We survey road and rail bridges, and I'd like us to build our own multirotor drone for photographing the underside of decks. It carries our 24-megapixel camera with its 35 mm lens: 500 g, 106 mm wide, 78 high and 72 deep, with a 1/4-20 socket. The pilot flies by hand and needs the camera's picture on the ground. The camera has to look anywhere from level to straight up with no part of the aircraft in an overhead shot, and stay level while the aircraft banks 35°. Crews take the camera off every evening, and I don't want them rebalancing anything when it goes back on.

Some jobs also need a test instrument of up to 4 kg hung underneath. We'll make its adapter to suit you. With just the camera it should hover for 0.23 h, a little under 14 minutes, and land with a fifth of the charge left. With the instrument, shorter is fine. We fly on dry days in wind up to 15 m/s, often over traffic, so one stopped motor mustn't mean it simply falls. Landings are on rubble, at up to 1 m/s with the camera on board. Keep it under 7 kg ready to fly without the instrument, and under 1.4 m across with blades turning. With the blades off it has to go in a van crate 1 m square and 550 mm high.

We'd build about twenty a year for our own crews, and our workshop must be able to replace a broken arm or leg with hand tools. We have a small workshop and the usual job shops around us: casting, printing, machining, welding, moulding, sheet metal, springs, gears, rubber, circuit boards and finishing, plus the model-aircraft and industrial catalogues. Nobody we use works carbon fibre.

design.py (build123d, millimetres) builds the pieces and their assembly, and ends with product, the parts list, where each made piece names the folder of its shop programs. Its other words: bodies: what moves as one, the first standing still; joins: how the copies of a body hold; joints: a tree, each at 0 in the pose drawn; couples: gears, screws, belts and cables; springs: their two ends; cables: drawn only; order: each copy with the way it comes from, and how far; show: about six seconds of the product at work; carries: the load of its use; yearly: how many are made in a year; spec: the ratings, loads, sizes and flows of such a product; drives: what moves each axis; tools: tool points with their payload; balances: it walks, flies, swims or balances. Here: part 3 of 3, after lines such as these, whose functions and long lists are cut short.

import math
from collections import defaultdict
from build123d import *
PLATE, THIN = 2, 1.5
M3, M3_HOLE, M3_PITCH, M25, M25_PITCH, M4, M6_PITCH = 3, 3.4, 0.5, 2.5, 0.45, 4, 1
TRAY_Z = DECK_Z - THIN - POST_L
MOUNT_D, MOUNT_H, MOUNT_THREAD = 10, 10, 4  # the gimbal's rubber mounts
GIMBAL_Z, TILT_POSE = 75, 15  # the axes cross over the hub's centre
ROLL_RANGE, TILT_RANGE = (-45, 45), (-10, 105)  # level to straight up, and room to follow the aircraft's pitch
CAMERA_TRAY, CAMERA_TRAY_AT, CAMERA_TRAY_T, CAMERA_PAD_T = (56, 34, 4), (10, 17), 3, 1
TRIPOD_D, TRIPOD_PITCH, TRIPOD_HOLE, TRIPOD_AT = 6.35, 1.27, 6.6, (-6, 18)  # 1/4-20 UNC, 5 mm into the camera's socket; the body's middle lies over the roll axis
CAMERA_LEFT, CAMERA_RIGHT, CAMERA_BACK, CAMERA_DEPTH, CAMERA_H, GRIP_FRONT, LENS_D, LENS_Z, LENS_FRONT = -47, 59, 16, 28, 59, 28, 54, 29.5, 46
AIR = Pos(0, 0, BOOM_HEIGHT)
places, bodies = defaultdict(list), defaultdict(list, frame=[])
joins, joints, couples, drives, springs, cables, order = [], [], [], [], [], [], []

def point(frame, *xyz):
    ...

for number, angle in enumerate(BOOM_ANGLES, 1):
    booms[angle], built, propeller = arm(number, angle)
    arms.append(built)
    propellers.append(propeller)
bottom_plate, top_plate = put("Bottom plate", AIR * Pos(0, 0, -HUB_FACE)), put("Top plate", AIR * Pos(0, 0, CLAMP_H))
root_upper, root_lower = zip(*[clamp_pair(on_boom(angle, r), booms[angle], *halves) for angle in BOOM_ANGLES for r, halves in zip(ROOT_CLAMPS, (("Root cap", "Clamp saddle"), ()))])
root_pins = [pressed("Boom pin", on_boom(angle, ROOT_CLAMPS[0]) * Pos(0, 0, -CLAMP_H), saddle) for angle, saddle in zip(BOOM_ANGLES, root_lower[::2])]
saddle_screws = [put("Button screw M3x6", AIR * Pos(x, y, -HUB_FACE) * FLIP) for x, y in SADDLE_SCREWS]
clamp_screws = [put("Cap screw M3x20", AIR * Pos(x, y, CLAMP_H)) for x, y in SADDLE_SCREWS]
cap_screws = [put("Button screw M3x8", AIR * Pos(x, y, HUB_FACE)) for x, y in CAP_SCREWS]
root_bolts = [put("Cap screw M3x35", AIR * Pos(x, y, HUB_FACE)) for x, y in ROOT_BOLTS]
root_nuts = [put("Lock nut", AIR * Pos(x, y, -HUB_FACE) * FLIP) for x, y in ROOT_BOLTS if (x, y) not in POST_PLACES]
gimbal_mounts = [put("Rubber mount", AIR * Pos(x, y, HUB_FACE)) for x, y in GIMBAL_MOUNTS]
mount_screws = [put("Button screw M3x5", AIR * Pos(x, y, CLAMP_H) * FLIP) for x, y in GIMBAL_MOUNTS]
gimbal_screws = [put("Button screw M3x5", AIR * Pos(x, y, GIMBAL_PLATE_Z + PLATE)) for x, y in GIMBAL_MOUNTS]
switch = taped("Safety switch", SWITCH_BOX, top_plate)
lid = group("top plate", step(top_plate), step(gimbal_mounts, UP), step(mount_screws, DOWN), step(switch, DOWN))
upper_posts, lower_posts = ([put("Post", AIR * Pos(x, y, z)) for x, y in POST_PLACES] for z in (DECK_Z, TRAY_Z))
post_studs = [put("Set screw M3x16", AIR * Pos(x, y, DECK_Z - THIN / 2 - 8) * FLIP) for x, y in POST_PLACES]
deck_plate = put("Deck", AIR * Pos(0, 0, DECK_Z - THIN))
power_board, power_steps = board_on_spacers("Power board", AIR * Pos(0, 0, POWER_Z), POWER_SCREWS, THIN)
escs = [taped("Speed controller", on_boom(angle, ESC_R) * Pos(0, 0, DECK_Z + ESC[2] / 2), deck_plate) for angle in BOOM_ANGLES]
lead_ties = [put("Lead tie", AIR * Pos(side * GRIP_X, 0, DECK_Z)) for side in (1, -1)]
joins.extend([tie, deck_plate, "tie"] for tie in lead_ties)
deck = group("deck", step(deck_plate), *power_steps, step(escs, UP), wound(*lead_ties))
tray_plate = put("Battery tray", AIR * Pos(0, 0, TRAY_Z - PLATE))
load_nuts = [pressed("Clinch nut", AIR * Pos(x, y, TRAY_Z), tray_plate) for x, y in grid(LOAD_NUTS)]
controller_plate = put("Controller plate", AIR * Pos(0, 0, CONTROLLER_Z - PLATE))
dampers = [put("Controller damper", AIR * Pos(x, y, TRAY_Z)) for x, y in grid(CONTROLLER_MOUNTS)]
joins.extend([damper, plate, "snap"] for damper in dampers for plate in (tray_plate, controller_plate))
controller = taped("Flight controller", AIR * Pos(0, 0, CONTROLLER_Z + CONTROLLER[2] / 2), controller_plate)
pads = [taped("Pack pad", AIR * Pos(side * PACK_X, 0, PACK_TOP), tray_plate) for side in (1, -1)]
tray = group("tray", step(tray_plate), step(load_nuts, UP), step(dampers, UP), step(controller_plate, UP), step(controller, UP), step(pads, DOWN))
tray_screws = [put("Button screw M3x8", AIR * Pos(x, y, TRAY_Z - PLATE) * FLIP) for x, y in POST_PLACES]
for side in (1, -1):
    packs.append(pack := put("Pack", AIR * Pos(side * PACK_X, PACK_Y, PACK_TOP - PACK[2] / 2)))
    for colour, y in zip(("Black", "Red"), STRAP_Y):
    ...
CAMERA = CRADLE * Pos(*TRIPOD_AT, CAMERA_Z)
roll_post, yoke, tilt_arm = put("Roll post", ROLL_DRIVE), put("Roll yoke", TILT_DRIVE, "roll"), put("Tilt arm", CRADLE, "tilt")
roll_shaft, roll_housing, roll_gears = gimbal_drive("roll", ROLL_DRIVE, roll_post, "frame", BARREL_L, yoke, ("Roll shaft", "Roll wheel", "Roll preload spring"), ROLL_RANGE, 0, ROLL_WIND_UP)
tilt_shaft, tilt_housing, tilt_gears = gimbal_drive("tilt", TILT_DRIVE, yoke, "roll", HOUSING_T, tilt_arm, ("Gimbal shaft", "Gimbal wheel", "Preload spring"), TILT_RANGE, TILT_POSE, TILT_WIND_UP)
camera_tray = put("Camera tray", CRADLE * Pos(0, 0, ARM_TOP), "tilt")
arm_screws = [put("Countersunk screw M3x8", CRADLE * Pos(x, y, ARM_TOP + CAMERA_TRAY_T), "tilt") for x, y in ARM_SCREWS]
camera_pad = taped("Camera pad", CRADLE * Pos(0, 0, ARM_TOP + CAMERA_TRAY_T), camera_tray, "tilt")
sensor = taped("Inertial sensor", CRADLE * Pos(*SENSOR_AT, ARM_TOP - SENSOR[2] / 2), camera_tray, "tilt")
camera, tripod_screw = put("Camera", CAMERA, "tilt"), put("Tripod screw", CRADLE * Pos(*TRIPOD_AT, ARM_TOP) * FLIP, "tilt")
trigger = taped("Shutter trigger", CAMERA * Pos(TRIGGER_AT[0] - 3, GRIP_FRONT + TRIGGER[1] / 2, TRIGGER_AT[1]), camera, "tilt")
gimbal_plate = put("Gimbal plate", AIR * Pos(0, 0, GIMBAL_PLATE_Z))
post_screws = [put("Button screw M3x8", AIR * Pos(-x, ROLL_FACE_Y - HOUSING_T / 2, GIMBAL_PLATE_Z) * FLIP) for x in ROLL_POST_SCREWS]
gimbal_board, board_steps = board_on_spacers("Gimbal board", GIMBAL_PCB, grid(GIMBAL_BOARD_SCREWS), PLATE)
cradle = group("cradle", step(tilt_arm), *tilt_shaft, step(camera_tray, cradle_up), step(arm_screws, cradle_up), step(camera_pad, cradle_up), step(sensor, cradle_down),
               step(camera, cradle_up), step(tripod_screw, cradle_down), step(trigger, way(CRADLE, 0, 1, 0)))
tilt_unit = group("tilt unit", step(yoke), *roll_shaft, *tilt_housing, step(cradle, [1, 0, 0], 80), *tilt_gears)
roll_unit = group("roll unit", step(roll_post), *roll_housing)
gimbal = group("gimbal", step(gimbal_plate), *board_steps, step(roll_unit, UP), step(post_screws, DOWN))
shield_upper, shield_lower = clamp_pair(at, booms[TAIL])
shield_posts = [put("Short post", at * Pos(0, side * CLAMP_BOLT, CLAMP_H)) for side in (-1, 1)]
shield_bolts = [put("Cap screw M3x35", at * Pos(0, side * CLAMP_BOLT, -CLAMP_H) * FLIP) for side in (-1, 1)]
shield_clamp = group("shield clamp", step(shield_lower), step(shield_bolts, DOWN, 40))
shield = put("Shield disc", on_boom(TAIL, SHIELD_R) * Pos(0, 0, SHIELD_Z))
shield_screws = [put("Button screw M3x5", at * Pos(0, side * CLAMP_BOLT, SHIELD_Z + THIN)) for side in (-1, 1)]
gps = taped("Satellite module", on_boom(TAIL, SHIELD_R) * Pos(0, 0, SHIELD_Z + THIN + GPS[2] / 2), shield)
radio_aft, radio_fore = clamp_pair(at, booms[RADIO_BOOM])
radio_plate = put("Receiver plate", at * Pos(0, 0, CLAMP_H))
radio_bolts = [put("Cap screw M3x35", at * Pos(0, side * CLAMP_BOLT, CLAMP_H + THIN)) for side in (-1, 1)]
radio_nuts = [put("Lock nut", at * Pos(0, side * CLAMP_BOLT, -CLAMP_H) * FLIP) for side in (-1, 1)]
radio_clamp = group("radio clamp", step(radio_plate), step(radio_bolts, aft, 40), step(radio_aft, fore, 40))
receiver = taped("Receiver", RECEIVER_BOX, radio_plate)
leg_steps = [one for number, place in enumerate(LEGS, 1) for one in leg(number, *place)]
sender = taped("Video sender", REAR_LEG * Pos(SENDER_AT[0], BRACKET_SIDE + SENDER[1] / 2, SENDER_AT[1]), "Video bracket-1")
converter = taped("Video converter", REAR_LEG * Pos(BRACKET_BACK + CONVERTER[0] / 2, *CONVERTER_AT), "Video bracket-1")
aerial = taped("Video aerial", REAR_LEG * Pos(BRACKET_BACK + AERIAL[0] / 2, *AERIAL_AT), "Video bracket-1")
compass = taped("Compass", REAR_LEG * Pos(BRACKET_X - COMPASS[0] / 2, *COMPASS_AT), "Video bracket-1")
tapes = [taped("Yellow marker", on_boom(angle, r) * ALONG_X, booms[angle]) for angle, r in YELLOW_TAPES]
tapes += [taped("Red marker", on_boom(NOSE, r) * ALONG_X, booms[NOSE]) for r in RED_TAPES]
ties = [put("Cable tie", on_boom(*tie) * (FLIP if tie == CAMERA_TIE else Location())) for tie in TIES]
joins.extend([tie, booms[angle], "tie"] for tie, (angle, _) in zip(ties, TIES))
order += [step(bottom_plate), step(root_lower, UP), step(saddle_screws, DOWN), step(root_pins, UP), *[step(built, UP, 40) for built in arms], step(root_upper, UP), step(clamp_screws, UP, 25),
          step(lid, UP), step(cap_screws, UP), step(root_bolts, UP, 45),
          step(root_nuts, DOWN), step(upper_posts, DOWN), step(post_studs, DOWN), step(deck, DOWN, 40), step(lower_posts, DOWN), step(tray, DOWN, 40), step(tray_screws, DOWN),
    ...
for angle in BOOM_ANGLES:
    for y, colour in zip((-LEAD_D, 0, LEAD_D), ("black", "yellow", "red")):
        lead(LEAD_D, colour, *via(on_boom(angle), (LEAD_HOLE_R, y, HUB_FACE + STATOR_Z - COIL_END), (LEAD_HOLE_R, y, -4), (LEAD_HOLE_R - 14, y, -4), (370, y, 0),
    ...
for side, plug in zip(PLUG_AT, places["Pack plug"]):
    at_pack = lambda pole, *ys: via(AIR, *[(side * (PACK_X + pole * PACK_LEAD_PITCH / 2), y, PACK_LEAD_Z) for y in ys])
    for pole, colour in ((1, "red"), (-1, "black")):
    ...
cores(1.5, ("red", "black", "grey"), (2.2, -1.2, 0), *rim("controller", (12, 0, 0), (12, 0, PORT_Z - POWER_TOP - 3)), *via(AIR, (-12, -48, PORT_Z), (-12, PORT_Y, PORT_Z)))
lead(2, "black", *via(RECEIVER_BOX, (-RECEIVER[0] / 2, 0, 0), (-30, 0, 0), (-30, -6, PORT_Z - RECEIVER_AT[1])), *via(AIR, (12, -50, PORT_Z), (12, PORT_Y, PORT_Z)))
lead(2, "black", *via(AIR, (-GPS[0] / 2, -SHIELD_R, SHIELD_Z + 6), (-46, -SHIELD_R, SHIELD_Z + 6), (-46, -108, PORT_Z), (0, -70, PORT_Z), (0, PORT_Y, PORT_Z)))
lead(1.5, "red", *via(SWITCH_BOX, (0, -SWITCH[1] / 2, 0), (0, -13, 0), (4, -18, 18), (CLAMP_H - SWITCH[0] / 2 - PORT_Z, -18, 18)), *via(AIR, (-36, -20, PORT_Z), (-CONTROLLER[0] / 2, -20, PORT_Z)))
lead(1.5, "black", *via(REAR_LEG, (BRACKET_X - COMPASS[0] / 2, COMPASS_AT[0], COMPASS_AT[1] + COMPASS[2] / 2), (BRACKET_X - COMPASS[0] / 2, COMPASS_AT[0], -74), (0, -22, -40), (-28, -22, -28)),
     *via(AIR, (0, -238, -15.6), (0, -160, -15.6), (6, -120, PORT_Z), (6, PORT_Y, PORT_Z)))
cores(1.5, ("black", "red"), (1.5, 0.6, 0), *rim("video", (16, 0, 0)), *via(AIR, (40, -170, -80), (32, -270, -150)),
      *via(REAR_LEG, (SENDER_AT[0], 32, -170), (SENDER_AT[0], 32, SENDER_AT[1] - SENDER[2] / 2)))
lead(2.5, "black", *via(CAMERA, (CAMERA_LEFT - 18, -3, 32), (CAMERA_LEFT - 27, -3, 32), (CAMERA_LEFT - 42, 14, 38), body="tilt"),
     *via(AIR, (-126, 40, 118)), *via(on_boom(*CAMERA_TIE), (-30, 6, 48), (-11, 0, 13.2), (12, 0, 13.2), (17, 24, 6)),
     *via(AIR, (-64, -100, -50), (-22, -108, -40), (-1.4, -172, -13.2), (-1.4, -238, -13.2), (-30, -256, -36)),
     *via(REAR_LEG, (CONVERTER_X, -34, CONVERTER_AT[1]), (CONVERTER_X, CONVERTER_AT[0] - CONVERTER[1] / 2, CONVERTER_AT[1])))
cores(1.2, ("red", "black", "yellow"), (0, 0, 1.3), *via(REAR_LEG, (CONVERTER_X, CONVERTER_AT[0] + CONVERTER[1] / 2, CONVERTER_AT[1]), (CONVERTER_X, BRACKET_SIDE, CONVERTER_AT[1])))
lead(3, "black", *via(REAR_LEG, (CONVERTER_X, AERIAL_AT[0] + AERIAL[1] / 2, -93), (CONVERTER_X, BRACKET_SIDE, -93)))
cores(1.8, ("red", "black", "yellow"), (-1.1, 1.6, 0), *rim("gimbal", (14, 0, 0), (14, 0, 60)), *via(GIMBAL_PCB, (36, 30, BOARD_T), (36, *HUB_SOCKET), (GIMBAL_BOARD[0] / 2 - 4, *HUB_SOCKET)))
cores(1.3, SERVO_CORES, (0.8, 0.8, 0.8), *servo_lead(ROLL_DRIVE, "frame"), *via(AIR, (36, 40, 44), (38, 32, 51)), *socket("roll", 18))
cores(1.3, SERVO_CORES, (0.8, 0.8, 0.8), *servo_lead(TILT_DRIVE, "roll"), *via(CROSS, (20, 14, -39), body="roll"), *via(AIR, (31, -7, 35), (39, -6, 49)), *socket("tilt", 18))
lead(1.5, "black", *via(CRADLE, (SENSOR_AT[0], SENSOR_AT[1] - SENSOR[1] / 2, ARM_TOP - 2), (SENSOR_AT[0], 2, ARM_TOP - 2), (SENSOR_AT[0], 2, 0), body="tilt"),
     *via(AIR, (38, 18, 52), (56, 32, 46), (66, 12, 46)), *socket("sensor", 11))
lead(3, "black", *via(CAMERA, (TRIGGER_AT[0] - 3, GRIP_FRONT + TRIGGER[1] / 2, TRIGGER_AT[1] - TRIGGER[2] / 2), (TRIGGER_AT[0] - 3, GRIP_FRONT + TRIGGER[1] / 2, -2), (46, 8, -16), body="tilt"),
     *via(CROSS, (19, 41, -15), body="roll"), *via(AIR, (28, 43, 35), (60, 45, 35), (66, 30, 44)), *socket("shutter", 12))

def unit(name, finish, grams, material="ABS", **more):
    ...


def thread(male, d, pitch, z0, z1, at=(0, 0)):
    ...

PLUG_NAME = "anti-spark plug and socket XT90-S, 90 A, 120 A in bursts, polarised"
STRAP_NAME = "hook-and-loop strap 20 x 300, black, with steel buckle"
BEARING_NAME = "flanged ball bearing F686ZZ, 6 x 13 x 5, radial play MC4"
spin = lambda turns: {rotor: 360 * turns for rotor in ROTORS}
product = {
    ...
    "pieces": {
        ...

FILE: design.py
        "Tripod screw": unit("knurled camera screw 1/4-20", "blackened steel", 7, "steel", threads=[thread(True, TRIPOD_D, TRIPOD_PITCH, 0, -CAMERA_TRAY_T - CAMERA_PAD_T - 5)]),
        "Inertial sensor": unit("six-axis inertial sensor module 5 V, I2C", "black plastic", 3),
        "Shutter trigger": unit("infrared shutter trigger 5 V", "black plastic", 4),
        "Pack": unit("lithium polymer pack 6S 22.2 V 6000 mAh 30C with balance lead", "#7d8087 plastic", 900, "PVC"),
        "Black strap": unit(STRAP_NAME, "black fabric", 6, "fabric"), "Strap buckle": unit(STRAP_NAME, "nickel", 2, "steel"),
        "Red strap": unit("hook-and-loop strap 20 x 300, red", "#b5202a fabric", 6, "fabric"),
        "Pack plug": unit(PLUG_NAME, "black plastic", 7, "PA6"), "Plug contact": unit(PLUG_NAME, "brass", 4, "brass"),
        "Pack fuse": unit("in-line fuse 125 A 32 V, MIDI link in a sleeve", "black plastic", 7, "copper"),
        "Cell alarm": unit("cell voltage protection alarm 6S with buzzer", "#9a9ca3 plastic", 9),
        "Speed controller": unit("brushless speed controller 26 V 40 A for 6S packs, sensorless, with low-voltage cut-back and bullet sockets", "#202228 plastic", 28),
        "Flight controller": unit("hexacopter flight controller 5 V 2 W with gyroscopes, accelerometers, barometer and motor-failure control", "#303238 plastic", 45),
        "Satellite module": unit("satellite receiver module 5 V", "black plastic", 22), "Compass": unit("compass module 5 V, I2C", "black plastic", 3),
        "Receiver": unit("radio receiver 2.4 GHz 5 V with two wire aerials", "#9092a3 plastic", 24),
        "Video sender": unit("video sender 5.8 GHz 12 V 4 W", "#9493a8 plastic", 58),
        "Video converter": unit("HDMI to video converter 12 V", "#e4e4ea plastic", 8),
        "Video aerial": unit("aerial 5.8 GHz", "black plastic", 9),
        "Safety switch": unit("safety switch, lit push button 5 V", "#b5202a plastic", 3),
        "Rubber mount": unit("rubber mount 10 x 10, 40 Shore A, 12 N/mm, M3 steel inserts at both ends", "black rubber", 2, "rubber NR",
                             threads=[thread(False, M3, M3_PITCH, 0, MOUNT_THREAD), thread(False, M3, M3_PITCH, MOUNT_H, MOUNT_H - MOUNT_THREAD)]),
        "Controller damper": unit("hollow silicone damper ball 12 x 10, 30 Shore A, 0.5 N/mm, for 15 g", "black rubber", 0.5, "silicone"),
        "Stop buffer": unit("polyurethane sleeve 4 x 6 x 5, 90 Shore A", "black rubber", 0.1, "TPU"),
        "Grommet": unit("tube grommet for 20 mm bore", "black rubber", 1.5, "rubber EPDM"),
        "End cap": unit("tube plug for 20 mm bore", "black rubber", 1.5, "rubber EPDM"),
        "Lead sleeve": unit("silicone sleeving, 7 mm bore, 13 long", "black rubber", 0.3, "silicone"),
        "Yellow marker": unit("self-adhesive marker tape 50 mm, yellow-green", "#b4d414 plastic", 1.5, "PVC"),
        "Red marker": unit("self-adhesive marker tape 50 mm, red-orange", "#e0341c plastic", 1.5, "PVC"),
        **{tie: unit("cable tie 3 x 100", "black plastic", 0.4, "PA6") for tie in ("Cable tie", "Lead tie")},

        "Gimbal bearing inner ring": unit(BEARING_NAME, "steel", 1.2, "steel"), "Gimbal bearing outer ring": unit(BEARING_NAME, "steel", 1.8, "steel"),
        "Wave washer": unit("wave spring washer for a 6 mm bearing shaft, 0.9 high when free, 15 N at 0.5", "steel", 0.05, "steel"),
        "Stop pin": unit("hardened dowel pin ISO 8734 4 m6 x 30", "steel", 3, "steel"),

        "Cross pin": unit("coiled spring pin ISO 8750 2 x 14, stainless", "stainless steel", 0.3, "stainless steel"),
        "Spring dowel": {"bought": "ISO2338 3x10"}, "Boom pin": {"bought": "ISO2338 3x6"}, "Clinch nut": {"bought": "CLINCH M4"}, "Lock nut": {"bought": "ISO10511 M3"},
        **{f"Cap screw {size}": {"bought": f"ISO4762 {size}", "finish": "blackened steel"} for size in ("M3x40", "M3x35", "M3x25", "M3x20", "M2.5x6")},
        **{f"Button screw {size}": {"bought": f"ISO7380 {size}", "finish": "blackened steel"} for size in ("M3x12", "M3x8", "M3x6", "M3x5")},
        "Set screw M3x16": {"bought": "ISO4026 M3x16"},
        "Countersunk screw M3x8": {"bought": "ISO10642 M3x8"},
    },
    "bodies": dict(bodies),
    # Screws in tapped holes go in with locking compound, which no join names
    "joins": joins,
    "joints": joints,
    "couples": couples,
    "springs": springs,
    "drives": drives,
    "tools": [{"on": camera_tray, "at": point(CAMERA, 0, 0, LENS_Z), "payload_kg": 0.5}, {"on": tray_plate, "at": point(AIR, 0, 0, TRAY_Z - PLATE), "payload_kg": 4}],
    "balances": True,
    # Rail     Source                               Current                  Feeds, and by which cable
    # 22.2 V   two 6S packs, 125 A fuses, 10 AWG    44 A hover, 200 A peak   power board; from it six 40 A speed controllers by red and black 14 AWG
    # phases   each speed controller                33 A peak                its motor by three 16 AWG leads inside the boom
    # 5 V      regulator and 1.5 A fuse of its own  1 A                      flight controller by red and black; the grey cable brings back six throttle signals (white leads to
    #                                                                        the speed controllers) and the gimbal's; from it receiver, satellite module, compass, safety switch
    # 6.5 V    regulator and 2 A fuse of its own    3 A                      gimbal board by red and black, commands by the yellow cable; from it both servos, and at 5 V sensor and shutter trigger
    # 12 V     regulator and 1.5 A fuse of its own  1 A                      video sender by red and black; from it converter and aerial
    # The safety switch blocks all throttle signals; the XT90-S plugs isolate. Motors have no brake or encoder.
    # Each pack's balance lead ends in its alarm. A pack has no cut-off, which would drop the aircraft, and is charged off it on a balance charger.
    # A signal cable of several cores is drawn as one, and the small plugs on the cables' ends are left out
    "cables": cables,
    "order": order,
    "show": [{"move": spin(2), "seconds": 1},
             {"move": {**spin(6), "tilt": TILT_RANGE[0] - TILT_POSE, "roll": 30}, "seconds": 1.2, "steady": True},
             {"move": {**spin(10), "tilt": 25, "roll": -30}, "seconds": 1.2, "steady": True},
             {"move": {**spin(15), "tilt": 90 - TILT_POSE, "roll": 0}, "seconds": 1.5, "steady": True},
             {"move": {**spin(19), "tilt": 0}, "seconds": 1.2, "steady": True}],
    "carries": [{"on": [tray_plate], "newtons": 40}],
    "spec": {"grams": 6900, "size": [None, None, 460], "volts": 22.2, "watts": 980, "run_hours": 0.22},
}
